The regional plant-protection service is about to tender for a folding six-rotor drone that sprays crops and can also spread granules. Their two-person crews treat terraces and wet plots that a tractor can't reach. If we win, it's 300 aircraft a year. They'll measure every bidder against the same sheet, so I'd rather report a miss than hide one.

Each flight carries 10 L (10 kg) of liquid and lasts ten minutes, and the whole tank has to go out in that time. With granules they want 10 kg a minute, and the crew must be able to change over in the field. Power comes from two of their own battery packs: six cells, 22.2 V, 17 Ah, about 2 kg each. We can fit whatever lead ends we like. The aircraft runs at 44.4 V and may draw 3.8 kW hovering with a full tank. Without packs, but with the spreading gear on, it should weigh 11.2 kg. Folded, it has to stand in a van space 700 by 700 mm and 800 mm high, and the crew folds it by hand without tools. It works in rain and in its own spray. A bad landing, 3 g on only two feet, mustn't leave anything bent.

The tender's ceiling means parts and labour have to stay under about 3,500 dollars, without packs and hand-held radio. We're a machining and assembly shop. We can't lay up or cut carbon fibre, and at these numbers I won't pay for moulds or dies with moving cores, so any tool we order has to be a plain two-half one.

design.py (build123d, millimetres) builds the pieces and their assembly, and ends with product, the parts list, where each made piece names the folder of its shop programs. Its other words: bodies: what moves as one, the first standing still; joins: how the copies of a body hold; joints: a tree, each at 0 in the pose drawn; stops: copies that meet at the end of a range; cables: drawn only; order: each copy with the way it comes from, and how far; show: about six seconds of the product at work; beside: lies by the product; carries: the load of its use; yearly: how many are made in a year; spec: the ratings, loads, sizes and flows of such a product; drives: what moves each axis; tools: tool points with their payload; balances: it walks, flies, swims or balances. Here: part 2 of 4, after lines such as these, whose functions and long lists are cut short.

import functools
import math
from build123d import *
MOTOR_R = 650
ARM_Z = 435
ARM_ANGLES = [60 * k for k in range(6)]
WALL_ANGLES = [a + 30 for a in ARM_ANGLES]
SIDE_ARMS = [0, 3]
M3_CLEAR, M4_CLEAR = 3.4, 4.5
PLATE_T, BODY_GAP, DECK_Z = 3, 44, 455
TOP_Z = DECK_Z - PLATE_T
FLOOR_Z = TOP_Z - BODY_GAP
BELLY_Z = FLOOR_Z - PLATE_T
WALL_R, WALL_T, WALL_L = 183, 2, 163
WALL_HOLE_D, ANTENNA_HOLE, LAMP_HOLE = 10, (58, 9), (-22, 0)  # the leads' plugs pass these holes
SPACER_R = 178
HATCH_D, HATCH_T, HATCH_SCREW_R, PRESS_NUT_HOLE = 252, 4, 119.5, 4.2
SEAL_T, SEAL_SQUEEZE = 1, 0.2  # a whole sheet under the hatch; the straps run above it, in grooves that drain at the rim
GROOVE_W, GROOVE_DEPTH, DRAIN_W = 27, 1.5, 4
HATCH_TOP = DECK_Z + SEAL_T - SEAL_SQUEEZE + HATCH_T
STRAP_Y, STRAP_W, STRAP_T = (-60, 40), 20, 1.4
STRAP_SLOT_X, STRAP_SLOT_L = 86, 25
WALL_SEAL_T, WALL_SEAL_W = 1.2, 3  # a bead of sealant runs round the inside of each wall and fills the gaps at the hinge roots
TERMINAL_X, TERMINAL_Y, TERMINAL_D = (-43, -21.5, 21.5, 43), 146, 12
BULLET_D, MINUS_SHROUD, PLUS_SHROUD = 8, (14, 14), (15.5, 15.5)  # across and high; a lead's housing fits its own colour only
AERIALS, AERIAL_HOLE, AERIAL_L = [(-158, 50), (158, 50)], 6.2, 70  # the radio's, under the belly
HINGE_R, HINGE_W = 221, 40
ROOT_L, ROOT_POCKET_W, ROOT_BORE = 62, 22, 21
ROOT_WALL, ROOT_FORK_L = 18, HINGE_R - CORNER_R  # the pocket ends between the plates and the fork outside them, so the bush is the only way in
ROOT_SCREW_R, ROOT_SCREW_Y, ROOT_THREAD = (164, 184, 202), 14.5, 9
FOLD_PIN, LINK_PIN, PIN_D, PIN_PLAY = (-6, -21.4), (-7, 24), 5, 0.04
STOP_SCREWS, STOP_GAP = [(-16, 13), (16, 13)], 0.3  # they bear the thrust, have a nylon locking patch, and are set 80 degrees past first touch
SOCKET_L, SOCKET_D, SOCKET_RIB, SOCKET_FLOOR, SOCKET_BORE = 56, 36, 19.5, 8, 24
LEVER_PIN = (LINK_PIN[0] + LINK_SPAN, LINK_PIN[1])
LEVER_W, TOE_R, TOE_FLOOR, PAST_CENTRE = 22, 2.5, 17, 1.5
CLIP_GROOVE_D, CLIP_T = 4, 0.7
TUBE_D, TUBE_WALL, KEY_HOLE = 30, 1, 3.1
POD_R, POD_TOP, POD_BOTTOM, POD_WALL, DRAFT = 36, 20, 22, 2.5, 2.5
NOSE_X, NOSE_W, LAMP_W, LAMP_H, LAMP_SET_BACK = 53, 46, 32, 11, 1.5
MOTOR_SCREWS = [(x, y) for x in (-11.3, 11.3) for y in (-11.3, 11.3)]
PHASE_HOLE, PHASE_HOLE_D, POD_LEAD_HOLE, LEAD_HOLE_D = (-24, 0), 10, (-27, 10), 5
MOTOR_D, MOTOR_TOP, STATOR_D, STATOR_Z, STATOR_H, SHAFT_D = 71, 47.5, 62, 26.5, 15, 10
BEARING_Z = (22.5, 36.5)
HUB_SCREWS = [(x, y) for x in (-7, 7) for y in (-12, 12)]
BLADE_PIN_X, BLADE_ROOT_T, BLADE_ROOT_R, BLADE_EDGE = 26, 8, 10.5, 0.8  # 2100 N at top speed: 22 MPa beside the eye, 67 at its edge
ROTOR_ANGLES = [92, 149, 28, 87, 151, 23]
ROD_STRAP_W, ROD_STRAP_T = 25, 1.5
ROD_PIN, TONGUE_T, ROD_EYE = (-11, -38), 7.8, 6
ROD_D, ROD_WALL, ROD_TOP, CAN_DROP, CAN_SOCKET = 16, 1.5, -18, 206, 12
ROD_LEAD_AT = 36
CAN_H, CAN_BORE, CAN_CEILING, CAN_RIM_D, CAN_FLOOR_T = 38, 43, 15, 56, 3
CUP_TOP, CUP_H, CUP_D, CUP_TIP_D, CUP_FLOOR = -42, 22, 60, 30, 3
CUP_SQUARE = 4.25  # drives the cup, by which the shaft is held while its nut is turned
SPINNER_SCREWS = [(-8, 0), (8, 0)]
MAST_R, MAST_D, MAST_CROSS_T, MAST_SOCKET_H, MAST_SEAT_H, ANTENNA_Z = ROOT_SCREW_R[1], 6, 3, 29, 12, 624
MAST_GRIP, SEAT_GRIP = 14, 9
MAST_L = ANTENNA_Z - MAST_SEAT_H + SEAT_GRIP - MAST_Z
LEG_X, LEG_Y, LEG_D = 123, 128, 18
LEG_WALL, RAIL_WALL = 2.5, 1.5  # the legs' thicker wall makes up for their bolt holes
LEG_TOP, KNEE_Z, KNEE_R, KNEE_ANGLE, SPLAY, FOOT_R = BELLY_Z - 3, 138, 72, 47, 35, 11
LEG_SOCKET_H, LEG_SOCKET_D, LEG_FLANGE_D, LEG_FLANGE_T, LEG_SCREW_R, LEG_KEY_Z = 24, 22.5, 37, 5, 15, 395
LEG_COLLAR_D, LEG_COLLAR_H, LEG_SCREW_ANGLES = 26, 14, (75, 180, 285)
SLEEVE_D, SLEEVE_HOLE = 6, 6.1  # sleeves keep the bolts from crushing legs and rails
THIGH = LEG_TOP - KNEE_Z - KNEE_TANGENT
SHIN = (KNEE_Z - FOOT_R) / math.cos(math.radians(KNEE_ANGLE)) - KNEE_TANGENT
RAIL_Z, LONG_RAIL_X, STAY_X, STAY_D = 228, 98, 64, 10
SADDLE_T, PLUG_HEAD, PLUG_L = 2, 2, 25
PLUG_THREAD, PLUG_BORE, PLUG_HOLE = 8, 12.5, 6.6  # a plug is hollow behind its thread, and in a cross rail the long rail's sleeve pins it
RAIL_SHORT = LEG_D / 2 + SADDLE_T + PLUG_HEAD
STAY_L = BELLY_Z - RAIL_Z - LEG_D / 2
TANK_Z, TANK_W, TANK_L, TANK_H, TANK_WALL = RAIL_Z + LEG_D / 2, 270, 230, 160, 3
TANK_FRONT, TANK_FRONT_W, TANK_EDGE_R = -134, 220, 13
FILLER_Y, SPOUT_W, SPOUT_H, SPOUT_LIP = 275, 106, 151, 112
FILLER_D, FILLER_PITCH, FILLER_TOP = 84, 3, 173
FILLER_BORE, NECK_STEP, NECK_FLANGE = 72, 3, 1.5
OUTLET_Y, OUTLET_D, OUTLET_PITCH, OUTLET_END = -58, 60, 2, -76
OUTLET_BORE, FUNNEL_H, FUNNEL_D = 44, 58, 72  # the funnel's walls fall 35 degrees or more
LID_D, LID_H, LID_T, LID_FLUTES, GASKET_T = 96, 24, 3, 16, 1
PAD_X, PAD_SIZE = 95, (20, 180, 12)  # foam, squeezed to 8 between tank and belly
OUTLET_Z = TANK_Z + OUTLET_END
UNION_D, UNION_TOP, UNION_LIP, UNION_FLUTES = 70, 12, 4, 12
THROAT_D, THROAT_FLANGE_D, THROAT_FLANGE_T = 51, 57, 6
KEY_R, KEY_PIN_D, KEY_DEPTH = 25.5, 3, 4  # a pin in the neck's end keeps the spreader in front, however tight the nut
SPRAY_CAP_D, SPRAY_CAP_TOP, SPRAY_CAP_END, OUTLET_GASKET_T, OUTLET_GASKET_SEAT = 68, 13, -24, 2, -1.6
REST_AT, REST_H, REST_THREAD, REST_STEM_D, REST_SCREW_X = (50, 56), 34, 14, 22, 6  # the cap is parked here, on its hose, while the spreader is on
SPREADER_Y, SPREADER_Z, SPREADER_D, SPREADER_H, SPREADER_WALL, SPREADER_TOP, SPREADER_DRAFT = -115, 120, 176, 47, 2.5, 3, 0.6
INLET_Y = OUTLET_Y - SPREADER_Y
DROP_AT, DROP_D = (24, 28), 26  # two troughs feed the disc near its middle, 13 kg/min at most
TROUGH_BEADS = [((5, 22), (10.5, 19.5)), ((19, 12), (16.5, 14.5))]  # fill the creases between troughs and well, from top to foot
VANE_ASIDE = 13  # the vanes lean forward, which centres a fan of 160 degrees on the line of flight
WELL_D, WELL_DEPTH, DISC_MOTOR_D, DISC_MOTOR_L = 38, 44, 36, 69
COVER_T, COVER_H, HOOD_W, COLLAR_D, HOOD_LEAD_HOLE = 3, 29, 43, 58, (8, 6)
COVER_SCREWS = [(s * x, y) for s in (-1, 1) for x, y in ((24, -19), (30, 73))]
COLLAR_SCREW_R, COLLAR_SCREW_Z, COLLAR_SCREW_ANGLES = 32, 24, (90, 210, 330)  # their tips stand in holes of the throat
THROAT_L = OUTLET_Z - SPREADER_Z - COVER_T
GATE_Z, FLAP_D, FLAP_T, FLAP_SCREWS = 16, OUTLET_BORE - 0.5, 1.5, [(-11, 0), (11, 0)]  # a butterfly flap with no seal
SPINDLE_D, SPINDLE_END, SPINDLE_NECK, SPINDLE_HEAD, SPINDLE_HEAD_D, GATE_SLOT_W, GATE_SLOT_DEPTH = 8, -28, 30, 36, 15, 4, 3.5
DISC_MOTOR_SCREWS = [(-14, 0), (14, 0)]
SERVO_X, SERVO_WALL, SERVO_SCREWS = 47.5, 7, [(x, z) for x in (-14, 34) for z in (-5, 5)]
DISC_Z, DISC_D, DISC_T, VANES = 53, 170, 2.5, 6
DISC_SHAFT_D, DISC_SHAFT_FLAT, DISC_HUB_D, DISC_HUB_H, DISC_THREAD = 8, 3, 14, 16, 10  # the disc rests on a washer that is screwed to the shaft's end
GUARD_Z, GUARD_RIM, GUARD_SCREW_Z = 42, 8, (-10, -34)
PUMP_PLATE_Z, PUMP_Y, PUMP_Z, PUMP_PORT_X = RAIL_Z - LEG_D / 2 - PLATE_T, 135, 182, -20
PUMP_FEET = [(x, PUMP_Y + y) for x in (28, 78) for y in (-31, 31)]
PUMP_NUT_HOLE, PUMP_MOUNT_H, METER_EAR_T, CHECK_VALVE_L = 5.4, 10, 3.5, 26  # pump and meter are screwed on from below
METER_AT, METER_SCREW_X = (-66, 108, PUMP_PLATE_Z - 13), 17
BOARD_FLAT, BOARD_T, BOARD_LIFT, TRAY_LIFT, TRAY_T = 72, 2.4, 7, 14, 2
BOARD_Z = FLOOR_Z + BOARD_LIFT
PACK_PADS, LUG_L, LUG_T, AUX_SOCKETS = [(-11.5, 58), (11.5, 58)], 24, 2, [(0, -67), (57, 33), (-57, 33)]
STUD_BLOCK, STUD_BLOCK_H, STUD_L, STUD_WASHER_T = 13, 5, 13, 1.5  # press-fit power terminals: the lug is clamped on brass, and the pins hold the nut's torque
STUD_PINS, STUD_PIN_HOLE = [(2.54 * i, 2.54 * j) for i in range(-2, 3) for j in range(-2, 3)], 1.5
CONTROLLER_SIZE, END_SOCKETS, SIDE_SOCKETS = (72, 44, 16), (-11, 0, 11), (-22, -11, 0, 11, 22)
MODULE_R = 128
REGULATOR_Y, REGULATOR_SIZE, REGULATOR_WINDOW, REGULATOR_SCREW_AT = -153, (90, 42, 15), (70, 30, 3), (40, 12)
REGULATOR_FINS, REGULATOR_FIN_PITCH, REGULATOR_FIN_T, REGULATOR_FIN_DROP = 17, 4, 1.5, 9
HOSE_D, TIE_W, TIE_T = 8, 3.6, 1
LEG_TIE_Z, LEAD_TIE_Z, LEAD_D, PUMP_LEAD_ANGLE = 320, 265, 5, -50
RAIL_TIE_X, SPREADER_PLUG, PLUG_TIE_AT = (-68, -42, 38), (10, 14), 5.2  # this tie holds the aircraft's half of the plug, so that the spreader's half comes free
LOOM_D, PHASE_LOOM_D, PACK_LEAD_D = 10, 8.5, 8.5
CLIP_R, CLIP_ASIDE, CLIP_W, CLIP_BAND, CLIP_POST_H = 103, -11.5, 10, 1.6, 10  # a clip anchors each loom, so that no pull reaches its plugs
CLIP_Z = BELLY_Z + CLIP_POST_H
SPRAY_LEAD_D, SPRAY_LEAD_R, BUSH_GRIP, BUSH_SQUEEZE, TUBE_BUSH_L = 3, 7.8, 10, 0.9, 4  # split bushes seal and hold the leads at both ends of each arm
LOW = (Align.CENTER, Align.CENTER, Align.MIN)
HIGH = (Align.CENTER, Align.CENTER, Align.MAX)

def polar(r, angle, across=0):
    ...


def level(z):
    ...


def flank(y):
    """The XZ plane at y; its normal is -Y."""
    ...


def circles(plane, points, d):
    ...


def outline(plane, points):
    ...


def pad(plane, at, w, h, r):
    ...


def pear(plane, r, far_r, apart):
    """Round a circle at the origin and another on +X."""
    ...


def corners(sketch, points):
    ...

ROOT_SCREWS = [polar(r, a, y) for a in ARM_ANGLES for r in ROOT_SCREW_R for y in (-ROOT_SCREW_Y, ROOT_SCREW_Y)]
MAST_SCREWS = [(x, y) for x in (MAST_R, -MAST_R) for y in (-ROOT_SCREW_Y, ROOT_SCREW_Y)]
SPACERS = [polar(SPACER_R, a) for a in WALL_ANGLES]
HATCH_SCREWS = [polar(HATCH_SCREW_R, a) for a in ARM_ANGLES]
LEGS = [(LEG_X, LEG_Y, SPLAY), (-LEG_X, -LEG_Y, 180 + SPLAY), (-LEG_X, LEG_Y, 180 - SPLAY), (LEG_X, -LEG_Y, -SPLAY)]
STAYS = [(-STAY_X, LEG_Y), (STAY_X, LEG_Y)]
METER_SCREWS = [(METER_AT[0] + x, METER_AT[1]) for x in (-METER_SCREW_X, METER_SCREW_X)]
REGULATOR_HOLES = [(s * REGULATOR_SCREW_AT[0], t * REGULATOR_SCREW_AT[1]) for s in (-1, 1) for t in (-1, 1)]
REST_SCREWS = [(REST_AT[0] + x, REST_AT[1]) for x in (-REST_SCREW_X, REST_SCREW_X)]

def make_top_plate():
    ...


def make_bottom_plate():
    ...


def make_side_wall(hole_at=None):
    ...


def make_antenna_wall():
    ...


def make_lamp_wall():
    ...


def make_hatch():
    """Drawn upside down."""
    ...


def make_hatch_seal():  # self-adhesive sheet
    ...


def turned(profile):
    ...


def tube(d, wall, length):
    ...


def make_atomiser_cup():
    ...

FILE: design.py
# ================================================================ Antenna mast
MAST_SOCKET_PROFILE = [(1.5, 0), (7, 0), (7, 20), (4.5, MAST_SOCKET_H), (MAST_D / 2 + 0.05, MAST_SOCKET_H), (MAST_D / 2 + 0.05, MAST_SOCKET_H - MAST_GRIP),
                       (0, MAST_SOCKET_H - MAST_GRIP), (0, 9), (1.5, 9)]
MAST_SEAT_PROFILE = [(MAST_D / 2 + 0.05, 0), (4.5, 0), (4.5, 7), (16, MAST_SEAT_H - 2), (16, MAST_SEAT_H), (0, MAST_SEAT_H), (0, SEAT_GRIP), (MAST_D / 2 + 0.05, SEAT_GRIP)]


def make_mast_cross():
    with BuildPart() as cross:
        with BuildSketch():
            SlotOverall(44, 8)
            SlotCenterToCenter(2 * ROOT_SCREW_Y, 9, rotation=90)
            Circle(8)
            with GridLocations(29, 0, 2, 1):
                SlotOverall(10, 3, mode=Mode.SUBTRACT)
        extrude(amount=MAST_CROSS_T)
        with GridLocations(0, 2 * ROOT_SCREW_Y, 1, 2):
            Hole(M3_CLEAR / 2)
        with Locations(Rot(180, 0, 0)):
            CounterSinkHole(M3_CLEAR / 2, 3.4, counter_sink_angle=90)
    return cross.part


def make_mast_socket():
    return turned(MAST_SOCKET_PROFILE)


def make_mast_rod():
    with BuildPart() as rod:
        Cylinder(MAST_D / 2, MAST_L, align=LOW)
    return rod.part


def make_antenna_seat():
    return turned(MAST_SEAT_PROFILE)


# ================================================================ Legs and cradle
def make_leg(hand):
    """Hangs from the origin and splays toward +X; the rail's bolt lies SPLAY degrees off that plane."""
    with BuildPart() as leg:
        with BuildLine(Plane.XZ) as path:
            Line((0, 0), (0, -THIGH))
            knee = JernArc((0, -THIGH), (0, -1), KNEE_R, KNEE_ANGLE)
            Line(knee @ 1, knee @ 1 + (knee % 1) * SHIN)
        with BuildSketch():
            Circle(LEG_D / 2)
            Circle(LEG_D / 2 - LEG_WALL, mode=Mode.SUBTRACT)
        sweep(path=path.line)
        extrude(circles(Plane.YZ, [(0, LEG_KEY_Z - LEG_TOP)], 4.1), LEG_D, mode=Mode.SUBTRACT)
        extrude(circles(Plane.YZ.rotated((0, 0, -hand * SPLAY)), [(0, RAIL_Z - LEG_TOP)], SLEEVE_HOLE), LEG_D, both=True, mode=Mode.SUBTRACT)
    return leg.part


def make_right_leg():
    return make_leg(1)


def make_left_leg():
    return make_leg(-1)


LEG_SOCKET_PROFILE = [(7, 0), (LEG_FLANGE_D / 2, 0), (LEG_FLANGE_D / 2, -LEG_FLANGE_T), (LEG_COLLAR_D / 2, -LEG_FLANGE_T), (LEG_COLLAR_D / 2, -LEG_COLLAR_H),
                      (LEG_SOCKET_D / 2, -LEG_COLLAR_H), (LEG_SOCKET_D / 2, -LEG_SOCKET_H),
                      (LEG_D / 2 + 0.55, -LEG_SOCKET_H), (LEG_D / 2 + 0.05, 0.5 - LEG_SOCKET_H), (LEG_D / 2 + 0.05, LEG_TOP - BELLY_Z), (7, LEG_TOP - BELLY_Z)]
PLUG_R = LEG_D / 2 - RAIL_WALL - 0.05
RAIL_PLUG_PROFILE = [(2, 0), (LEG_D / 2, 0), (LEG_D / 2, PLUG_HEAD), (PLUG_R, PLUG_HEAD), (PLUG_R, PLUG_L - 0.5), (PLUG_R - 0.5, PLUG_L),
                     (PLUG_BORE / 2, PLUG_L), (PLUG_BORE / 2, PLUG_THREAD), (2, PLUG_THREAD)]
PLUG_HOLE_AT = LEG_X - LONG_RAIL_X - RAIL_SHORT + PLUG_HEAD
STAY_THREAD, STAY_WASHER_T = 13, 1  # a conical washer keeps the short screw in the bottom plate tight
CROSS_RAIL_L, LONG_RAIL_L = 2 * (LEG_X - RAIL_SHORT), 2 * (LEG_Y - RAIL_SHORT)


def make_leg_socket():
    with BuildPart() as socket:
        revolve(outline(Plane.XZ, LEG_SOCKET_PROFILE), Axis.Z)
        with Locations(*[polar(LEG_SCREW_R, a) for a in LEG_SCREW_ANGLES]):
            Hole(1.5)
        extrude(circles(Plane.YZ, [(0, LEG_KEY_Z - BELLY_Z)], 4), LEG_SOCKET_D, mode=Mode.SUBTRACT)
    return socket.part


def make_cross_rail():
    with BuildPart() as rail:
        add(tube(LEG_D, RAIL_WALL, CROSS_RAIL_L))
        extrude(circles(Plane.XZ, [(0, CROSS_RAIL_L / 2 + s * LONG_RAIL_X) for s in (-1, 1)], SLEEVE_HOLE), LEG_D, both=True, mode=Mode.SUBTRACT)
        extrude(circles(Plane.YZ, [(0, CROSS_RAIL_L / 2 + s * STAY_X) for s in (-1, 1)], SLEEVE_HOLE), LEG_D, both=True, mode=Mode.SUBTRACT)
    return rail.part


def make_long_rail():
    return tube(LEG_D, RAIL_WALL, LONG_RAIL_L)


def make_rail_plug():
    with BuildPart() as plug:
        revolve(outline(Plane.XZ, RAIL_PLUG_PROFILE), Axis.Z)
        extrude(circles(Plane.YZ, [(0, PLUG_HOLE_AT)], PLUG_HOLE), LEG_D, both=True, mode=Mode.SUBTRACT)
    return plug.part


def make_tank_stay():
    with BuildPart() as stay:
        Cylinder(STAY_D / 2, STAY_L, align=LOW)
        with Locations((0, 0, 0), (0, 0, STAY_L)):
            Hole(2, STAY_THREAD)
    return stay.part


def make_pump_plate():
    with BuildPart() as plate:
        with BuildSketch() as plan:
            with Locations((0, 134)):
                RectangleRounded(2 * LONG_RAIL_X + 16, 80, 6)
            with Locations((REST_AT[0], REST_AT[1] + 25)):
                SlotCenterToCenter(50, 24, rotation=90)  # carries the cap's rest
            fillet(corners(plan, [(REST_AT[0] + x, 94) for x in (-12, 12)]), 6)
        extrude(amount=PLATE_T)
        with Locations(*REST_SCREWS):
            Hole(M3_CLEAR / 2)
        with Locations(*STAYS):
            Hole(M4_CLEAR / 2)
        with Locations(*PUMP_FEET):
            Hole(PUMP_NUT_HOLE / 2)
        with Locations(*METER_SCREWS):
            Hole(PRESS_NUT_HOLE / 2)
    return plate.part


# ================================================================ Tank
@functools.cache
def tank_form(inset=0):
    """The tank's outside; with an inset, its room."""
    with BuildPart() as body:
        with BuildSketch(level(inset)) as plan:
            RectangleRounded(TANK_W - 2 * inset, TANK_L - 2 * inset, 14 - inset)
            with Locations((0, TANK_FRONT / 2)):
                RectangleRounded(TANK_FRONT_W - 2 * inset, -TANK_FRONT - 2 * inset, 14 - inset)
            fillet(corners(plan, [(s * (TANK_FRONT_W / 2 - inset), inset - TANK_L / 2) for s in (-1, 1)]), 4.5 + inset)
        extrude(amount=TANK_H - 2 * inset)
        fillet([e for face in body.faces().filter_by(Plane.XY) for e in face.edges()], TANK_EDGE_R - inset)
    with BuildPart() as spout:
        with BuildSketch(level(SPOUT_H - inset)):
            with Locations((0, FILLER_Y / 2)):
                SlotCenterToCenter(FILLER_Y, SPOUT_W - 2 * inset, rotation=90)
        extrude(amount=-SPOUT_H - 100)
        split(bisect_by=Plane((0, FILLER_Y + SPOUT_W / 2, SPOUT_LIP), z_dir=(0, -0.45, 1)).offset(inset))
        split(bisect_by=flank(TANK_L / 2 - 20), keep=Keep.BOTTOM)
        flats = [f for f in spout.faces().filter_by(GeomType.PLANE) if f.normal_at().Z > 0.5 or f.normal_at().Z < -0.5]
        fillet([e for f in flats for e in f.edges() if e.center().Y > TANK_L / 2], 8 - inset)
    with BuildPart() as tank:
        add(body.part)
        add(spout.part)
        fillet(tank.edges(Select.NEW), 3 + inset)
        slack, steep = 0.4 * inset, 0.3 * inset  # the funnel's front is steeper than its other walls
        foot = FUNNEL_D - 2 * slack
        loft([pad(level(inset), (0, steep / 2 - 26), 168 - 2 * slack, 176 - 2 * slack - steep, 30 - slack),
              pad(level(inset - FUNNEL_H), (0, steep / 2 + OUTLET_Y), foot, foot - steep, foot / 2 - 1)], ruled=True)
    return tank.part

def make_tank():
    with BuildPart() as tank:
        add(tank_form())
        add(tank_form(TANK_WALL), mode=Mode.SUBTRACT)
        with Locations((0, FILLER_Y, SPOUT_H)):
            Hole(FILLER_D / 2 - NECK_STEP, TANK_WALL + 1)
        with Locations((0, OUTLET_Y, -FUNNEL_H)):
            Hole(OUTLET_D / 2 - NECK_STEP, TANK_WALL + 1)
    return tank.part


def neck_profile(d, pitch, length, bore):
    """Spin-welded by its flange, with a pilot in the tank's wall."""
    r, relief = d / 2, NECK_FLANGE + 1.6 * pitch
    root, pilot = r - 0.7 * pitch, r - NECK_STEP - 0.2
    return [(r - 1, length), (r, length - 1), (r, relief), (root, relief), (root, NECK_FLANGE), (r + 3, NECK_FLANGE), (r + 3, 0), (pilot, 0), (pilot, -TANK_WALL),
            (bore / 2, -TANK_WALL), (bore / 2, length)]


FILLER_NECK, OUTLET_NECK = (FILLER_D, FILLER_PITCH, FILLER_TOP - SPOUT_H, FILLER_BORE), (OUTLET_D, OUTLET_PITCH, -OUTLET_END - FUNNEL_H, OUTLET_BORE)


def make_filler_neck():
    return turned(neck_profile(*FILLER_NECK))


def make_outlet_neck():
    with BuildPart() as neck:
        revolve(outline(Plane.XZ, neck_profile(*OUTLET_NECK)), Axis.Z)
        with Locations((0, -KEY_R, OUTLET_NECK[2])):
            Hole(KEY_PIN_D / 2 + 0.1, KEY_DEPTH + 1)
    return neck.part


LID_PROFILE = [(FILLER_D / 2, 0), (LID_D / 2, 0), (LID_D / 2, LID_H - 2), (LID_D / 2 - 2, LID_H), (0.75, LID_H), (0.75, LID_H - LID_T), (FILLER_D / 2, LID_H - LID_T)]


def make_filler_cap():
    with BuildPart() as cap:
        revolve(outline(Plane.XZ, LID_PROFILE), Axis.Z)
        with PolarLocations(LID_D / 2 + 7, LID_FLUTES):
            with Locations((0, 0, 4)):
                Cylinder(8.5, LID_H, align=LOW, mode=Mode.SUBTRACT)
    return cap.part


def make_tank_pad():
    with BuildPart() as foam:
        Box(*PAD_SIZE, align=LOW)
    return foam.part


# ================================================================ Spray cap and spreader
SPRAY_CAP_PROFILE = [(5, SPRAY_CAP_END), (8, SPRAY_CAP_END), (8, -9), (SPRAY_CAP_D / 2 - 2, -6), (SPRAY_CAP_D / 2, -4), (SPRAY_CAP_D / 2, SPRAY_CAP_TOP), (OUTLET_D / 2, SPRAY_CAP_TOP),
                     (OUTLET_D / 2, OUTLET_GASKET_SEAT), (OUTLET_BORE / 2, OUTLET_GASKET_SEAT), (8, -5), (4.5, -5), (4.5, SPRAY_CAP_END + 10), (5, SPRAY_CAP_END + 10)]
REST_PROFILE = [(OUTLET_BORE / 2, 0), (OUTLET_D / 2 - 1, 0), (OUTLET_D / 2, 1), (OUTLET_D / 2, REST_THREAD), (REST_STEM_D / 2, REST_THREAD), (REST_STEM_D / 2, REST_H), (0, REST_H),
                (0, REST_THREAD - 4), (OUTLET_BORE / 2, REST_THREAD - 4)]
UNION_END = -THROAT_FLANGE_T - UNION_LIP
UNION_PROFILE = [(THROAT_D / 2 + 0.2, UNION_END), (UNION_D / 2, UNION_END), (UNION_D / 2, UNION_TOP), (OUTLET_D / 2, UNION_TOP), (OUTLET_D / 2, -THROAT_FLANGE_T), (THROAT_D / 2 + 0.2, -THROAT_FLANGE_T)]
THROAT_PROFILE = [(OUTLET_BORE / 2, -THROAT_L), (THROAT_D / 2 - 0.8, -THROAT_L), (THROAT_D / 2, 0.8 - THROAT_L), (THROAT_D / 2, -THROAT_FLANGE_T), (THROAT_FLANGE_D / 2, -THROAT_FLANGE_T),
                  (THROAT_FLANGE_D / 2, 0), (OUTLET_BORE / 2, 0)]
SPINDLE_PROFILE = [(0, SPINDLE_END), (SPINDLE_D / 2 - 0.6, SPINDLE_END), (SPINDLE_D / 2, SPINDLE_END + 0.6), (SPINDLE_D / 2, SPINDLE_NECK), (SPINDLE_HEAD_D / 2, SPINDLE_NECK),
                   (SPINDLE_HEAD_D / 2, SPINDLE_HEAD), (0, SPINDLE_HEAD)]
THROAT_DROP = SPREADER_Z - OUTLET_Z


def make_spray_cap():
    """Its stem is tapped M10 x 1 for the hose's fitting."""
    return turned(SPRAY_CAP_PROFILE)


def make_cap_rest():
    with BuildPart() as rest:
        revolve(outline(Plane.XZ, REST_PROFILE), Axis.Z)
        with Locations((-REST_SCREW_X, 0, REST_H), (REST_SCREW_X, 0, REST_H)):
            Hole(1.15, 8)
    return rest.part


def make_union_nut():
    with BuildPart() as nut:
        revolve(outline(Plane.XZ, UNION_PROFILE), Axis.Z)
        with PolarLocations(UNION_D / 2 + 6.5, UNION_FLUTES):
            with Locations((0, 0, UNION_TOP - 5)):
                Cylinder(8, UNION_TOP - UNION_END, align=HIGH, mode=Mode.SUBTRACT)
    return nut.part


def make_outlet_body():
    """The spreader's throat: the union nut draws its flange against the tank's neck, and the flap turns in its bore."""
    with BuildPart() as throat:
        revolve(outline(Plane.XZ, THROAT_PROFILE), Axis.Z)
        extrude(circles(Plane.YZ, [(0, THROAT_DROP + GATE_Z)], SPINDLE_D + 0.2), THROAT_D, both=True, mode=Mode.SUBTRACT)
        for angle in COLLAR_SCREW_ANGLES:
            extrude(circles(Plane.YZ.rotated((0, 0, angle)), [(0, THROAT_DROP + COLLAR_SCREW_Z)], 3), THROAT_D, mode=Mode.SUBTRACT)
        with Locations((0, KEY_R)):
            Hole(KEY_PIN_D / 2 - 0.025, KEY_DEPTH)
    return throat.part


def make_gate_spindle():
    """Lies along Z; -X is up while the gate is shut."""
    with BuildPart() as spindle:
        revolve(outline(Plane.XZ, SPINDLE_PROFILE), Axis.Z)
        with Locations((FLAP_T / 2, 0, 0)):
            Box(SPINDLE_D, SPINDLE_D, OUTLET_BORE, align=(Align.MAX, Align.CENTER, Align.CENTER), mode=Mode.SUBTRACT)
        extrude(circles(Plane.YZ, [(0, x) for x, _ in FLAP_SCREWS], 3), SPINDLE_D, mode=Mode.SUBTRACT)
        with Locations((0, 0, SPINDLE_HEAD)):
            Box(SPINDLE_HEAD_D, GATE_SLOT_W, GATE_SLOT_DEPTH, align=HIGH, mode=Mode.SUBTRACT)  # takes the servo's horn
    return spindle.part


def make_gate_flap():
    with BuildPart() as flap:
        Cylinder(FLAP_D / 2, FLAP_T, align=LOW)
        with Locations(*FLAP_SCREWS):
            Hole(M3_CLEAR / 2)
    return flap.part


def troughs(wall=0):
    """The room from the throat down to the drop holes; with a wall, its outside."""
    x, y = DROP_AT
    top, foot = (Plane((x, y, z), x_dir=(-x, INLET_Y - y, 0), z_dir=(0, 0, 1)) for z in (0, -SPREADER_H))
    r = DROP_D / 2 + wall
    with BuildPart() as chute:
        loft([pear(top, r + 1, OUTLET_BORE / 2 + 0.3 + wall, math.hypot(x, INLET_Y - y) + 0.4 * wall), pear(foot, r, r + 0.2, 1 + 0.4 * wall)], ruled=True)
        split(bisect_by=Plane.YZ)
        mirror(about=Plane.YZ)
    return chute.part


LEAN = math.tan(math.radians(SPREADER_DRAFT))
GUARD_H = SPREADER_Z - GUARD_Z
GUARD_BORE_R = SPREADER_D / 2 - (GUARD_H - SPREADER_TOP) * LEAN
GUARD_R = GUARD_BORE_R + 4.6


def make_spreader_housing(drilled=True):
    r, top, well = SPREADER_D / 2, SPREADER_TOP, WELL_D / 2
    skirt, shaft = (SPREADER_H - top) * LEAN, WELL_DEPTH * LEAN
    with BuildPart() as housing:
        with BuildSketch(Plane.XZ) as section:
            Polygon((6.25, -SPREADER_H), (well + SPREADER_WALL, -SPREADER_H), (well + SPREADER_WALL + skirt, -top), (r - 3.1, -top), (r - 3.1 + skirt, -SPREADER_H), (r - skirt, -SPREADER_H),
                    (r, -top), (r, 0), (well + shaft, 0), (well, -WELL_DEPTH), (6.25, -WELL_DEPTH), align=None)
            fillet(corners(section, [(r, 0)]), 2.9)
            fillet(corners(section, [(r - 3.1, -top), (well + SPREADER_WALL + skirt, -top)]), 1)
        revolve(axis=Axis.Z)
        extrude(pad(level(-top), [(s * (r - 4.5), 0) for s in (-1, 1)], 6, 6.8, 1), top - SPREADER_H, taper=SPREADER_DRAFT)  # ribs for the guard's screws
        extrude(circles(level(-top), COVER_SCREWS, 6.5), -8, taper=1)
        add(troughs(SPREADER_WALL))
        for side in (-1, 1):
            for creases in TROUGH_BEADS:
                loft([circles(level(z), [(side * x, y)], 4) for z, (x, y) in zip((-top / 2, -SPREADER_H), creases)], ruled=True)
        add(troughs(), mode=Mode.SUBTRACT)
        with Locations(*DISC_MOTOR_SCREWS):
            Hole(M3_CLEAR / 2)
        with Locations(*COVER_SCREWS):
            Hole(1.15, 9)
        for side in (-1, 1) if drilled else ():
            extrude(circles(Plane.YZ.offset(side * r), [(0, z) for z in GUARD_SCREW_Z], 2.3), -side * 9, mode=Mode.SUBTRACT)
    return housing.part


def make_spreader_cover():
    """Shuts the troughs, hoods the motor, and carries the throat and the servo."""
    wall = Plane.YZ.offset(SERVO_X)
    bosses = [Plane((0, INLET_Y, COLLAR_SCREW_Z), z_dir=(*polar(1, angle), 0)) for angle in COLLAR_SCREW_ANGLES]
    with BuildPart() as cover:
        with BuildSketch():
            RectangleRounded(58, 48, 5)
            with Locations((0, INLET_Y - 9)):
                RectangleRounded(82, 76, 20)
            with Locations((SERVO_X - 11, INLET_Y + 10)):
                RectangleRounded(22, 58, 1)
        extrude(amount=COVER_T)
        extrude(pad(Plane.XY, (0, 0), HOOD_W, HOOD_W, 16), COVER_H)
        fillet(cover.faces().sort_by(Axis.Z)[-1].edges(), 2)
        extrude(circles(Plane.XY, [(0, INLET_Y)], COLLAR_D), COVER_H)
        for boss in bosses:
            extrude(circles(boss, [(0, 0)], 8), COLLAR_SCREW_R)
        extrude(pad(Plane.XY, (0, (HOOD_W + 2 * INLET_Y - COLLAR_D) / 4), 14, 12, 1), COVER_H - 4)  # web between hood and collar
        extrude(pad(wall, (INLET_Y + 10, COVER_H / 2), 58, COVER_H, 1), -SERVO_WALL)
        for y in (INLET_Y - 19, INLET_Y + 39 - COVER_T):
            extrude(outline(flank(y), [(SERVO_X - SERVO_WALL - 9, COVER_T), (SERVO_X - SERVO_WALL, COVER_T), (SERVO_X - SERVO_WALL, 9)]), -COVER_T)
        with BuildSketch(wall):
            with Locations((INLET_Y + 10, GATE_Z)):
                Rectangle(40.6, 20.6)
            with Locations(*[(INLET_Y + y, GATE_Z + z) for y, z in SERVO_SCREWS]):
                Circle(1.15)
        extrude(amount=-SERVO_WALL, mode=Mode.SUBTRACT)
        Hole(WELL_D / 2 + 0.5, COVER_H - 2.5)
        with Locations((0, INLET_Y)):
            Hole(OUTLET_BORE / 2)
        extrude(circles(level(COVER_T), [(0, INLET_Y)], THROAT_D + 0.4), COVER_H, mode=Mode.SUBTRACT)
        extrude(circles(Plane.YZ, [(INLET_Y, GATE_Z)], SPINDLE_D + 1), COLLAR_D / 2, both=True, mode=Mode.SUBTRACT)
        for boss in bosses:
            extrude(circles(boss, [(0, 0)], 2.3), COLLAR_SCREW_R, mode=Mode.SUBTRACT)
        with Locations(*COVER_SCREWS):
            Hole(1.6, COVER_T)
        with Locations(HOOD_LEAD_HOLE):
            Hole(LEAD_D / 2 + 0.5)  # the lead is potted in
    return cover.part


def make_spreader_disc():
    with BuildPart() as disc:
        Cylinder(DISC_D / 2, DISC_T, align=LOW)
        with BuildSketch(level(DISC_T)):
            with PolarLocations(DISC_D / 4 + 6, VANES, 20):
                with Locations((0, -VANE_ASIDE)):
                    Rectangle(DISC_D / 2 - 20, 1.9)
        extrude(amount=8.5, taper=1)
        extrude(circles(level(DISC_T), [(0, 0)], DISC_HUB_D), DISC_HUB_H - DISC_T, taper=1)
        with BuildSketch():
            Circle(DISC_SHAFT_D / 2 + 0.05)
            split(bisect_by=Plane.XZ.offset(DISC_SHAFT_FLAT + 0.05), keep=Keep.BOTTOM)  # D bore for the motor's shaft
        extrude(amount=DISC_HUB_H, mode=Mode.SUBTRACT)
    return disc.part


def make_spreader_guard(drilled=True):
    """A ring below the disc, hung on two straps that stand proud of the housing's skirt."""
    high = GUARD_H - 1
    with BuildPart() as guard:
        revolve(outline(Plane.XZ, [(GUARD_R - 24, 0), (GUARD_R, 0), (GUARD_R - high * LEAN, high), (GUARD_BORE_R + high * LEAN, high), (GUARD_BORE_R + 2.5 * LEAN, 2.5), (GUARD_R - 24, 2.5)]), Axis.Z)
        for side in (-1, 1):
            extrude(outline(Plane.YZ, [(side * 9, GUARD_RIM), (side * 7, GUARD_H), (side * SPREADER_D, GUARD_H), (side * SPREADER_D, GUARD_RIM)]), SPREADER_D, both=True, mode=Mode.SUBTRACT)
        if drilled:
            extrude(circles(Plane.YZ, [(0, GUARD_H + z) for z in GUARD_SCREW_Z], 3.2), SPREADER_D, both=True, mode=Mode.SUBTRACT)
    return guard.part


# ================================================================ Bought parts, modelled simply
SCREW_HEADS = {"ISO4762": {3: (5.5, 3), 4: (7, 4)}, "ISO7380": {3: (5.7, 1.65), 4: (7.6, 2.2)}, "TAPPING": {2.9: (5.5, 2.4)}}


@functools.cache
def make_screw(kind, d, length):
    with BuildPart() as screw:
        if kind == "ISO10642":
            revolve(outline(Plane.XZ, [(0, -length), (d / 2, -length), (d / 2, -0.62 * d), (1.12 * d, 0), (0, 0)]), Axis.Z)
        else:
            across, high = SCREW_HEADS[kind][d]
            crown = across / 2 - 0.3 if kind == "ISO4762" else across / 4
            revolve(outline(Plane.XZ, [(0, -length), (d / 2, -length), (d / 2, 0), (across / 2, 0), (across / 2, high - across / 2 + crown), (crown, high), (0, high)]), Axis.Z)
    return screw.part


def ring(bore, d, high):
    return tube(d, (d - bore) / 2, high)


def make_hexagon(flats, bore, high):
    with BuildPart() as hexagon:
        with BuildSketch():
            RegularPolygon(flats / 2, 6, major_radius=False)
            Circle(bore / 2, mode=Mode.SUBTRACT)
        extrude(amount=high)
    return hexagon.part


def make_dowel(d, length):
    r, lead = d / 2, d / 10
    return turned([(0, 0), (r - lead, 0), (r, lead), (r, length - lead), (r - lead, length), (0, length)])


def make_set_screw():
    return turned([(0, -6), (1.55, -6), (2, -5.5), (2, 0), (0, 0)])


def make_e_clip():
    with BuildPart() as clip:
        add(ring(CLIP_GROOVE_D, 9, CLIP_T))
        with Locations((4, 0, 0)):
            Box(6, 3.3, 2, mode=Mode.SUBTRACT)
    return clip.part


def make_press_nut(d=3, shank=PRESS_NUT_HOLE, across=6.3):
    return turned([(d / 2, -0.9), (shank / 2, -0.9), (shank / 2, 0), (across / 2, 0), (across / 2, d / 2), (d / 2, d / 2)])


def make_grommet(bore, hole, wall, lip):
    r, out = hole / 2, hole / 2 + lip
    return turned([(bore / 2, -lip), (out, -lip), (out, 0), (r, 0), (r, wall), (out, wall), (out, wall + lip), (bore / 2, wall + lip)])


def make_tie(d, line=0, apart=0):
    """Round a tube on the axis, and a hose or lead on +X if there is one."""
    r = d / 2
    with BuildPart() as tie:
        for out, mode in ((TIE_T, Mode.ADD), (0, Mode.SUBTRACT)):
            loop = pear(Plane.XY, r + out, line / 2 + 0.1 + out, apart) if line else circles(Plane.XY, [(0, 0)], d + 2 * out)
            extrude(loop, TIE_W / 2, both=True, mode=mode)
        with Locations((0, r + 2.3, 0)):
            Box(4.5, 3.6, 5.5)
    return tie.part


def make_hinge_grommet(twin=False):
    """Split, so that it goes round the loom once the plug is through. The root squeezes it shut, its flange seals in the latched socket, and its mouth is a bell for the fold."""
    bore, r, lip = LOOM_D / 2 - 0.1, ROOT_BORE / 2 + BUSH_SQUEEZE, SOCKET_BORE / 2 + BUSH_SQUEEZE
    with BuildPart() as bush:
        with BuildSketch(Plane.XZ):
            with BuildLine():
                Polyline((9, 1), (lip - 1, 1), (lip, 0.3), (lip, -STOP_GAP), (r, -STOP_GAP), (r, 1.5 - ROOT_WALL), (r - 1.5, -ROOT_WALL), (bore, -ROOT_WALL), (bore, BUSH_GRIP - ROOT_WALL))
                TangentArc((bore, BUSH_GRIP - ROOT_WALL), (9, 1), tangent=(0, 1))
            make_face()
        revolve(axis=Axis.Z)
        if twin:
            with Locations((0, -SPRAY_LEAD_R)):
                Hole(SPRAY_LEAD_D / 2)
    return bush.part


def make_tube_bush():
    """Grips the loom where it leaves the arm's tube; the second hole is the atomiser lead's, or a vent."""
    r = TUBE_D / 2 - TUBE_WALL
    with BuildPart() as bush:
        revolve(outline(Plane.XZ, [(0, -TUBE_BUSH_L), (r + 0.2, -TUBE_BUSH_L), (r + 0.2, 0), (r + 0.8, 0), (r + 0.8, 1.5), (0, 1.5)]), Axis.Z)
        with Locations((SPRAY_LEAD_R - 1, 0)):
            Hole(LOOM_D / 2 - 0.1)
        with Locations((-SPRAY_LEAD_R, 0)):
            Hole(SPRAY_LEAD_D / 2)
    return bush.part


def make_loom_clip():
    """The loom lies along X."""
    r = LOOM_D / 2
    with BuildPart() as clip:
        with BuildSketch(Plane.YZ):
            with Locations((0, r + CLIP_BAND)):
                Circle(r + CLIP_BAND)
                Circle(r - 0.1, mode=Mode.SUBTRACT)
            Rectangle(4.5 - CLIP_ASIDE, CLIP_BAND, align=(Align.MAX, Align.MIN))
        extrude(amount=CLIP_W / 2, both=True)
        with Locations((0, CLIP_ASIDE)):
            Hole(M3_CLEAR / 2)
    return clip.part


def make_wall_seal():
    """In its wall's coordinates; its ends lie on the cheeks of the hinge roots."""
    deep = WALL_T + WALL_SEAL_T
    ends = [(((WALL_R + WALL_T / 2 - z) / 2 - HINGE_W / 2) / math.cos(math.radians(30)), z) for z in (0, deep)]
    with BuildPart() as seal:
        extrude(outline(Plane.XZ, [*ends, *[(-x, z) for x, z in ends[::-1]]]), BODY_GAP / 2, both=True)
        Box(WALL_L, BODY_GAP, WALL_T, align=LOW, mode=Mode.SUBTRACT)
        extrude(pad(Plane.XY, (0, 0), WALL_L - 2 * WALL_SEAL_W, BODY_GAP - 2 * WALL_SEAL_W, WALL_SEAL_W), deep, mode=Mode.SUBTRACT)
    return seal.part


def make_rod_strap():
    """Closed, as it lies round the arm's tube and the stowed rod."""
    with BuildPart() as strap:
        for out, mode in ((ROD_STRAP_T, Mode.ADD), (0, Mode.SUBTRACT)):
            extrude(pear(Plane.XY, TUBE_D / 2 + out, ROD_D / 2 + out, -sum(ROD_PIN)), ROD_STRAP_W, mode=mode)
    return strap.part


def make_lead_plug(d, length, lead):
    """Plug and socket, mated."""
    r, core, seam = d / 2, lead / 2 + 0.05, length / 2
    return turned([(core, 0), (r - 1.5, 0), (r, 3), (r, seam - 0.4), (r - 0.4, seam), (r, seam + 0.4), (r, length - 3), (r - 1.5, length), (core, length)])


def make_terminal(shroud, socket):
    """The contact's tip, behind an insulating ring, meets first and charges the capacitors through a resistor. The inside is drawn simply."""
    (across, high), r = shroud, BULLET_D / 2
    out, inside = across / 2, across / 2 - 1.2
    contact = ([(r + 1, 3), (r + 1, 12), (r, 12), (r, 10), (r + 0.3, 10), (r + 0.3, 9), (r, 9), (r, 1), (0, 1)] if socket
               else [(r, 3), (r, 9), (r - 0.3, 9), (r - 0.3, 10), (r, 10), (r, 11.2), (r - 0.8, 12), (0, 12)])
    with BuildPart() as terminal:
        revolve(outline(Plane.XZ, [(0, -14), (TERMINAL_D / 2, -14), (TERMINAL_D / 2, 0), (out, 0), (out, high - 0.7), (out - 0.7, high), (inside, high), (inside, 3), *contact]), Axis.Z)
        with Locations((0, inside, 3)):
            Box(2, 1.2, high - 4, align=LOW)  # the key
    return terminal.part


def make_pack_stud():
    with BuildPart() as stud:
        Box(STUD_BLOCK, STUD_BLOCK, STUD_BLOCK_H, align=LOW)
        extrude(circles(level(STUD_BLOCK_H), [(0, 0)], 6), STUD_L)
        with Locations(*STUD_PINS):
            Box(1.12, 1.12, BOARD_T + 1, align=HIGH)  # the pins' corners cut into the holes' plating
    return stud.part


def make_pack_lug():
    with BuildPart() as lug:
        with BuildSketch():
            with Locations((3, 0)):
                RectangleRounded(18, 12, 4)
            Circle(3.2, mode=Mode.SUBTRACT)
        extrude(amount=LUG_T)
        extrude(circles(Plane.YZ.offset(LUG_L), [(0, 4)], 8), 10 - LUG_L)
    return lug.part


def make_aerial():
    return turned([(0, 9), (3, 9), (3, 0), (5, 0), (5, -18), (3.5, -24), (3, 1 - AERIAL_L), (2, -AERIAL_L), (0, -AERIAL_L)])


def make_strap():
    """One loop through the hatch's middle and outer slots, with its cam buckle."""
    under = GROOVE_DEPTH - HATCH_T - STRAP_T / 2
    with BuildPart() as strap:
        with BuildSketch(Plane.XZ) as loop:
            Polygon((1.2, under), (STRAP_SLOT_X, under), (STRAP_SLOT_X, 4), (104, 22), (100, 48), (55, 43), (1.2, 40), align=None)
            fillet(corners(loop, [(1.2, under), (STRAP_SLOT_X, under), (STRAP_SLOT_X, 4)]), 1.5)
            fillet(corners(loop, [(104, 22), (100, 48)]), 11)
            fillet(corners(loop, [(55, 43), (1.2, 40)]), 24)
            inner = offset(loop.sketch, -STRAP_T / 2, mode=Mode.PRIVATE)
            offset(amount=STRAP_T / 2)
            add(inner, mode=Mode.SUBTRACT)
        extrude(amount=STRAP_W / 2, both=True)
        with Locations(Pos(94, 0, 13) * Rot(0, -45, 0)):
            Box(22, STRAP_W + 6, 8)
            with Locations(Pos(-2, 0, 7) * Rot(0, 20, 0)):
                Box(22, STRAP_W, 3)
    return strap.part


def make_antenna():
    return turned([(0, 0), (28, 0), (33.5, 2.5), (35, 6), (35, 9), (32.5, 12.5), (25, 14.5), (24.5, 13.8), (24, 15), (15, 16), (0, 16.3)])


def make_case(length, width, high):
    with BuildPart() as case:
        extrude(pad(Plane.XY, (0, 0), length, width, 3), high)
        chamfer(case.faces().sort_by(Axis.Z)[-1].edges(), 0.8)
    return case.part


def make_regulator():
    length, width, high = REGULATOR_SIZE
    with BuildPart() as regulator:
        add(make_case(length, width, high))
        with BuildSketch():
            with GridLocations(REGULATOR_FIN_PITCH, 0, REGULATOR_FINS, 1):
                Rectangle(REGULATOR_FIN_T, REGULATOR_WINDOW[1] - 2)
        extrude(amount=SEAL_SQUEEZE - SEAL_T - PLATE_T - REGULATOR_FIN_DROP)
        extrude(circles(Plane.XY, REGULATOR_HOLES, 3), 6, mode=Mode.SUBTRACT)
    return regulator.part


def make_status_lamp():
    with BuildPart() as lamp:
        add(make_case(24, 28, 7))
        Cylinder(2.5, 8, align=LOW)
    return lamp.part


def make_flight_controller():
    with BuildPart() as unit:
        length, width, high = CONTROLLER_SIZE
        add(make_case(length, width, high))
        with Locations(*[(s * length / 2, y, high / 2) for s in (-1, 1) for y in END_SOCKETS]):
            Box(10, 8, 4, mode=Mode.SUBTRACT)  # keyed sockets
        with Locations(*[(x, s * width / 2, high / 2) for s in (-1, 1) for x in SIDE_SOCKETS]):
            Box(8, 10, 4, mode=Mode.SUBTRACT)
    return unit.part


def make_pod_lamp():
    with BuildPart() as lamp:
        with BuildSketch():
            with BuildLine():
                Polyline((-2.2, LAMP_W / 2), (-8, LAMP_W / 2), (-8, -LAMP_W / 2), (-2.2, -LAMP_W / 2))
                ThreePointArc((-2.2, -LAMP_W / 2), (0, 0), (-2.2, LAMP_W / 2))
            make_face()
        extrude(amount=LAMP_H - 0.1)
    return lamp.part


def make_motor_base():
    """With its bearing tube."""
    low, high = BEARING_Z
    with BuildPart() as base:
        revolve(outline(Plane.XZ, [(8, POD_TOP), (MOTOR_D / 2 - 0.5, POD_TOP), (MOTOR_D / 2 - 0.5, 22.5), (19, 22.5), (19, STATOR_Z), (11.5, STATOR_Z), (11.5, high + 5),
                                   (9.5, high + 5), (9.5, high), (8.5, high), (8.5, low + 5), (9.5, low + 5), (9.5, low), (8, low)]), Axis.Z)
        with Locations(*MOTOR_SCREWS):
            Hole(1.5)
        with Locations(PHASE_HOLE):
            Hole(PHASE_HOLE_D / 2)
    return base.part


def make_motor_stator():
    with BuildPart() as stator:
        with BuildSketch(level(STATOR_Z)):
            Circle(20)
            with PolarLocations(25, 24):
                Rectangle(10.4, 2.6)
            with PolarLocations(STATOR_D / 2 - 0.7, 24):
                Rectangle(1.1, 6)
            Circle(11.52, mode=Mode.SUBTRACT)
        extrude(amount=STATOR_H)
        with BuildSketch(level(STATOR_Z - 1.3)):
            with PolarLocations(25.2, 24):
                Rectangle(8, 5)  # the windings
        extrude(amount=STATOR_H + 2.6)
    return stator.part


def make_motor_bell():
    r, s = MOTOR_D / 2, SHAFT_D / 2
    with BuildPart() as bell:
        revolve(outline(Plane.XZ, [(0, 20.5), (6.2, 20.5), (6.2, BEARING_Z[0]), (s, BEARING_Z[0]), (s, BEARING_Z[1] + 5), (6.2, BEARING_Z[1] + 5), (6.2, 42.2), (17, 42.2), (19, 43.8),
                                   (r - 2, 43.8), (r - 2, 23.2), (r, 23.2), (r, 41.5), (r - 0.5, 42), (r, 42.5), (r, 44.8), (r - 1, 45.8), (20, 46.8), (19.5, MOTOR_TOP),
                                   (s, MOTOR_TOP), (s, MOTOR_TOP + 2), (0, MOTOR_TOP + 2)]), Axis.Z)
        with BuildSketch(level(STATOR_Z)):
            with PolarLocations(r - 3, 28):
                Rectangle(2.2, 5.6)  # the magnets
        extrude(amount=STATOR_H)
        extrude(circles(level(MOTOR_TOP), HUB_SCREWS, 3), -6, mode=Mode.SUBTRACT)
    return bell.part


def make_motor_bearing():
    return turned([(5.01, 0), (6.4, 0), (6.4, 0.3), (8.3, 0.3), (8.3, 0), (9.5, 0), (9.5, 5), (8.3, 5), (8.3, 4.7), (6.4, 4.7), (6.4, 5), (5.01, 5)])


def motor_case(d, length, shaft, screws, thread):
    """A closed motor's case, standing on its face."""
    with BuildPart() as case:
        revolve(outline(Plane.XZ, [(shaft / 2 + 0.02, 0), (d / 2, 0), (d / 2, length), (0, length), (0, length - 2), (d / 4 + 0.5, length - 2), (d / 4 + 0.5, thread + 1), (shaft / 2 + 0.02, thread + 1)]), Axis.Z)
        extrude(circles(Plane.XY, screws, 3), thread, mode=Mode.SUBTRACT)
    return case.part


def make_spinner_motor():
    return motor_case(28, 22, 6, SPINNER_SCREWS, 4)


def make_spinner_rotor():
    cup = CUP_TOP - CUP_H + CUP_FLOOR + CAN_H
    with BuildPart() as shaft:
        add(turned([(0, cup - 9.5), (2, cup - 9.5), (2, cup), (3, cup), (3, 5.05), (7, 5.05), (7, 19.9), (0, 19.9)]))
        with Locations((0, 0, cup)):
            Box(CUP_SQUARE - 0.05, CUP_SQUARE - 0.05, CUP_FLOOR - 0.5, align=HIGH)
    return shaft.part

def make_disc_motor():
    return motor_case(DISC_MOTOR_D, DISC_MOTOR_L, DISC_SHAFT_D, DISC_MOTOR_SCREWS, 6)


DISC_SHAFT_END = DISC_Z - SPREADER_Z + WELL_DEPTH


def make_disc_shaft():
    """Its end is tapped M4, and the shoulder of its flat keeps the disc from rising."""
    r, end = DISC_SHAFT_D / 2, DISC_SHAFT_END
    with BuildPart() as shaft:
        add(turned([(0, end + DISC_THREAD), (2, end + DISC_THREAD), (2, end), (r, end), (r, 7.05), (9, 7.05), (9, DISC_MOTOR_L - 2.1), (0, DISC_MOTOR_L - 2.1)]))
        with Locations((0, -DISC_SHAFT_FLAT - r / 2, end)):
            Box(DISC_SHAFT_D, r, DISC_HUB_H + 0.2, align=LOW, mode=Mode.SUBTRACT)
    return shaft.part


def make_servo():
    """Standard size; the ears' front face is at z = 0, the output on the axis."""
    with BuildPart() as servo:
        with Locations((10, 0, -8)):
            Box(40, 20, 36)
        with Locations((10, 0, 0)):
            Box(54, 18, 2.5, align=HIGH)
        with Locations(*SERVO_SCREWS):
            Hole(1.6, 3)
        extrude(circles(level(10), [(0, 0)], 6.04), -10, mode=Mode.SUBTRACT)
    return servo.part


def make_servo_spline():
    """With its straight horn."""
    with BuildPart() as spline:
        extrude(circles(level(0.05), [(0, 0)], 6), 10.5)
        with Locations((0, 0, 10.2)):
            Box(GATE_SLOT_W - 0.1, 20, GATE_SLOT_DEPTH + 0.7, align=LOW)
    return spline.part


def make_pump_motor():
    """Along X, with its foot and four sleeved rubber mounts."""
    top = PUMP_PLATE_Z - PUMP_Z
    feet = [(x, y - PUMP_Y) for x, y in PUMP_FEET]
    with BuildPart() as motor:
        revolve(outline(Plane.XY, [(18, 4.02), (18, 25.5), (90, 25.5), (96, 21), (96, 0), (92, 0), (92, 15), (24, 15), (24, 4.02)]), Axis.X)
        extrude(pad(level(top - PUMP_MOUNT_H), (53, 0), 64, 76, 6), 2)
        extrude(circles(level(top), feet, 12), 2 - PUMP_MOUNT_H)
        extrude(circles(level(top), feet, M4_CLEAR), -PUMP_MOUNT_H, mode=Mode.SUBTRACT)
    return motor.part


def make_pump_rotor():
    with BuildPart() as rotor:
        revolve(outline(Plane.XY, [(4, 0), (4, 4), (24.05, 4), (24.05, 14.5), (91.9, 14.5), (91.9, 0)]), Axis.X)
        extrude(circles(Plane.YZ.offset(4), [(1.5, 0)], 18), 10)  # the eccentric
    return rotor.part


def make_pump_head():
    with BuildPart() as head:
        extrude(pad(Plane.YZ.offset(18), (0, 0), 52, 52, 10), -55)
        extrude(pad(Plane.YZ.offset(-31), (0, 0), 55, 55, 11.5), -4)  # the cover's rim
        for x in (-6, 5, 16):
            extrude(pad(Plane.YZ.offset(x), (0, 0), 54, 54, 11), 2)  # ribs
        extrude(circles(Plane.YZ.offset(-37), [(y, z) for y in (-20, 20) for z in (-20, 20)], 6), -2)  # the cover's screws
        extrude(circles(Plane.XZ, [(PUMP_PORT_X, 0)], 18), 32, both=True)
        extrude(circles(Plane.XZ, [(PUMP_PORT_X, 0)], 10), 32, both=True, mode=Mode.SUBTRACT)
        extrude(circles(Plane.YZ.offset(18), [(0, 0)], 26), -16, mode=Mode.SUBTRACT)
    return head.part


def make_pump_switch():
    with BuildPart() as switch:
        extrude(pad(Plane.YZ.offset(-37), (0, 0), 30, 34, 5), -13)
    return switch.part


def make_push_fitting(end=16):
    return turned([(2.5, -7), (5, -7), (5, 0), (7.5, 0), (7.5, end - 4), (5.5, end - 4), (5.5, end - 2), (7, end - 2), (7, end), (4, end), (4, end - 12), (2.5, end - 12)])


def make_strainer():
    return turned([(2.5, -7), (5, -7), (5, 0), (6.5, 0), (6.5, 15), (10.5, 18), (10.5, 50), (7, 53), (7, 64), (4, 64), (4, 52), (8.5, 48), (8.5, 20), (2.5, 16)])


def make_flow_meter():
    with BuildPart() as meter:
        revolve(outline(Plane.XY, [(4, -26), (6, -26), (6, -14), (12, -14), (12, 14), (6, 14), (6, 26), (4, 26)]), Axis.Y)
        extrude(pad(level(13), (0, 0), 2 * METER_SCREW_X + 9, 12, 3), -METER_EAR_T)
        extrude(circles(level(13), [(-METER_SCREW_X, 0), (METER_SCREW_X, 0)], M3_CLEAR), -METER_EAR_T, mode=Mode.SUBTRACT)
    return meter.part


def make_tee():
    with BuildPart() as tee:
        Cylinder(7, 36, rotation=(0, 90, 0))
        extrude(circles(Plane.XZ, [(0, 0)], 8), -22)
        Cylinder(4, 36, rotation=(0, 90, 0), mode=Mode.SUBTRACT)
        extrude(circles(Plane.XZ, [(0, 0)], 5), -22, mode=Mode.SUBTRACT)
    return tee.part


def make_saddle():
    with BuildPart() as saddle:
        add(ring(SLEEVE_HOLE, 16, SADDLE_T + 3))
        extrude(circles(Plane.XZ, [(0, SADDLE_T + LEG_D / 2)], LEG_D), 10, both=True, mode=Mode.SUBTRACT)
    return saddle.part


def make_foot():
    with BuildPart() as foot:
        Sphere(FOOT_R)
        Cylinder(FOOT_R, 20, align=LOW)
        Cylinder(LEG_D / 2 - 0.3, 20, align=LOW, mode=Mode.SUBTRACT)
    return foot.part


# ================================================================ Places
FLIP, UPRIGHT = Rot(180, 0, 0), Rot(90, 0, 0)
TO_X, TO_Y, FROM_X, FROM_Y = Rot(0, 90, 0), Rot(-90, 0, 0), Rot(0, -90, 0), UPRIGHT
ARMS = [Rot(0, 0, a) * Pos(0, 0, ARM_Z) for a in ARM_ANGLES]
HINGES = [p * Pos(HINGE_R, 0, 0) for p in ARMS]
PODS = [p * Pos(MOTOR_R, 0, 0) for p in ARMS]
ROTORS = [Pos(*polar(MOTOR_R, a), ARM_Z) * Rot(0, 0, turn) for a, turn in zip(ARM_ANGLES, ROTOR_ANGLES)]
BLADE_PINS = [[p * Rot(0, 0, half) * Pos(BLADE_PIN_X, 0, 0) for half in (0, 180)] for p in ROTORS]
ALL_BLADE_PINS = [p for pair in BLADE_PINS for p in pair]
RODS = [PODS[k] * Pos(ROD_PIN[0], 0, ROD_PIN[1]) for k in SIDE_ARMS]
ROD_ENDS = [p * Pos(-ROD_PIN[0], 0, -CAN_DROP) for p in RODS]
CANS = [Pos(p.position) for p in ROD_ENDS]
WALLS = [Rot(0, 0, a - 90) * Pos(0, WALL_R + WALL_T / 2, FLOOR_Z + BODY_GAP / 2) * UPRIGHT for a in WALL_ANGLES]
MASTS = [Pos(x, 0, 0) for x in (MAST_R, -MAST_R)]
LEG_TOPS = [Pos(x, y, 0) * Rot(0, 0, a) for x, y, a in LEGS]
FEET = [p * Pos((KNEE_Z - FOOT_R) * math.tan(math.radians(KNEE_ANGLE)), 0, FOOT_R) * Rot(0, -KNEE_ANGLE, 0) for p in LEG_TOPS]
# each rail end: on the axis of the tube that it is bolted to, Z along the bolt, outward
RAIL_ENDS = ([Pos(s * LEG_X, y, RAIL_Z) * Rot(0, 0, 90 * s) * UPRIGHT for y in (-LEG_Y, LEG_Y) for s in (-1, 1)]
             + [Pos(x, s * LEG_Y, RAIL_Z) * Rot(-90 * s, 0, 0) * Rot(0, 0, 90) for x in (-LONG_RAIL_X, LONG_RAIL_X) for s in (-1, 1)])
LINKS = [h * Pos(LINK_PIN[0], 0, LINK_PIN[1]) * UPRIGHT for h in HINGES]
CLIPS = [Rot(0, 0, a) * Pos(CLIP_R, 0, CLIP_Z) for a in ARM_ANGLES]
PLAIN_ARMS = [k for k in range(6) if k not in SIDE_ARMS]
WALL_GROMMETS = [WALLS[3] * Pos(*ANTENNA_HOLE), WALLS[5] * Pos(-ANTENNA_HOLE[0], ANTENNA_HOLE[1]), WALLS[1] * Pos(*LAMP_HOLE)]
LEAD_GROMMETS = ([PODS[k] * FLIP * Pos(*POD_LEAD_HOLE, POD_BOTTOM - POD_WALL) for k in SIDE_ARMS]
                 + [p * Pos(-ROD_D / 2, 0, CAN_DROP + ROD_TOP - ROD_LEAD_AT) * TO_X for p in ROD_ENDS])
RAIL_TIES = [Pos(x, -LEG_Y, RAIL_Z) * Rot(135, 0, 0) * FROM_X for x in RAIL_TIE_X]
BOARD_TOP = BOARD_Z + BOARD_T
LUGS = [Pos(x, y, BOARD_TOP + STUD_BLOCK_H) * Rot(0, 0, math.degrees(math.atan2(TERMINAL_Y - y, to - x))) for (x, y), to in zip(PACK_PADS, TERMINAL_X[::3])]
SPREADER, OUTLET, PUMP = Pos(0, SPREADER_Y, SPREADER_Z), Pos(0, OUTLET_Y, OUTLET_Z), Pos(0, PUMP_Y, PUMP_Z)
GATE, REST = SPREADER * Pos(0, INLET_Y, GATE_Z), Pos(*REST_AT, PUMP_PLATE_Z - REST_H)
SERVO = GATE * Pos(SERVO_X, 0, 0) * FROM_X * Rot(0, 0, 90)
COLLAR_SCREWS = [SPREADER * Pos(0, INLET_Y, COLLAR_SCREW_Z) * Rot(0, 0, a) * Pos(COLLAR_SCREW_R, 0, 0) * TO_X for a in COLLAR_SCREW_ANGLES]
REGULATOR = Pos(0, REGULATOR_Y, FLOOR_Z + SEAL_T - SEAL_SQUEEZE)
LID_Z = TANK_Z + FILLER_TOP + GASKET_T + LID_T - LID_H
# radius, angle, then length, width and height
MODULES = {"Power module": (106, 150, 44, 24, 12), "Receiver": (146, 150, 42, 26, 12), "Pump driver": (MODULE_R, 210, 46, 26, 12),
           "Atomiser driver": (MODULE_R, 330, 54, 28, 10), "Spreader driver": (104, 270, 42, 24, 10)}


def module_place(name):
    """X runs along the module, anticlockwise round the body, and Y inward."""
    r, angle, *_ = MODULES[name]
    return Pos(*polar(r, angle), FLOOR_Z) * Rot(0, 0, angle + 90)


def module(name):
    return module_place(name) * make_case(*MODULES[name][2:])


def pin_place(hinge, at, grip):
    return hinge * Pos(at[0], grip / 2, at[1]) * UPRIGHT


def copies(piece, places):
    return [place * piece for place in places]


def on(places, points, z, turn=Rot(0, 0, 0)):
    return [p * Pos(*xy, z) * turn for p in places for xy in points]


if __name__ == "__main__":
    HERE, AXIS = [Pos(0, 0, 0)], [(0, 0)]
    m3x8 = make_screw("ISO7380", 3, 8)
    tapping = make_screw("TAPPING", 2.9, 9.5)
    hinge_pins = [pin_place(h, at, HINGE_W) for h in HINGES for at in (FOLD_PIN, LINK_PIN)]
    lever_pins = [pin_place(h, LEVER_PIN, LEVER_W) for h in HINGES]
    deck_screws = [p for p in ROOT_SCREWS if min(math.dist(p, q) for q in MAST_SCREWS) > 1] + SPACERS
    antenna_wall, cup = make_antenna_wall(), make_atomiser_cup()
    terminals = on(HERE, [(x, TERMINAL_Y) for x in TERMINAL_X], DECK_Z)
    assembly = Compound(children=[
        Pos(0, 0, BELLY_Z) * make_bottom_plate(),  # Bottom plate-1
        Pos(0, 0, TOP_Z) * make_top_plate(),  # Top plate-1
        Pos(0, 0, HATCH_TOP) * Rot(0, 180, 0) * make_hatch(),  # Hatch-1
        Pos(0, 0, DECK_Z - SEAL_SQUEEZE) * make_hatch_seal(),  # Hatch seal-1
        *copies(make_side_wall(), WALLS[::2]),  # Side wall
        *copies(antenna_wall, [WALLS[3], WALLS[5] * Pos(0, 0, WALL_T) * Rot(0, 180, 0)]),  # Antenna wall
        WALLS[1] * make_lamp_wall(),  # Lamp wall-1
        *copies(make_wall_seal(), WALLS),  # Wall seal
        WALLS[1] * FLIP * make_status_lamp(),  # Status lamp-1
        *copies(make_hexagon(5.5, 3, BODY_GAP), [Rot(0, 0, a - 90) * Pos(0, SPACER_R, FLOOR_Z) for a in WALL_ANGLES]),  # Body spacer
        *copies(m3x8, on(HERE, deck_screws, DECK_Z)),  # Deck screw
        *copies(m3x8, on(HERE, ROOT_SCREWS + SPACERS, BELLY_Z, FLIP)),  # Belly screw
        *copies(make_press_nut(), on(HERE, HATCH_SCREWS, TOP_Z, FLIP)),  # Press nut
        *copies(make_screw("ISO7380", 3, 12), on(HERE, HATCH_SCREWS, HATCH_TOP)),  # Hatch screw
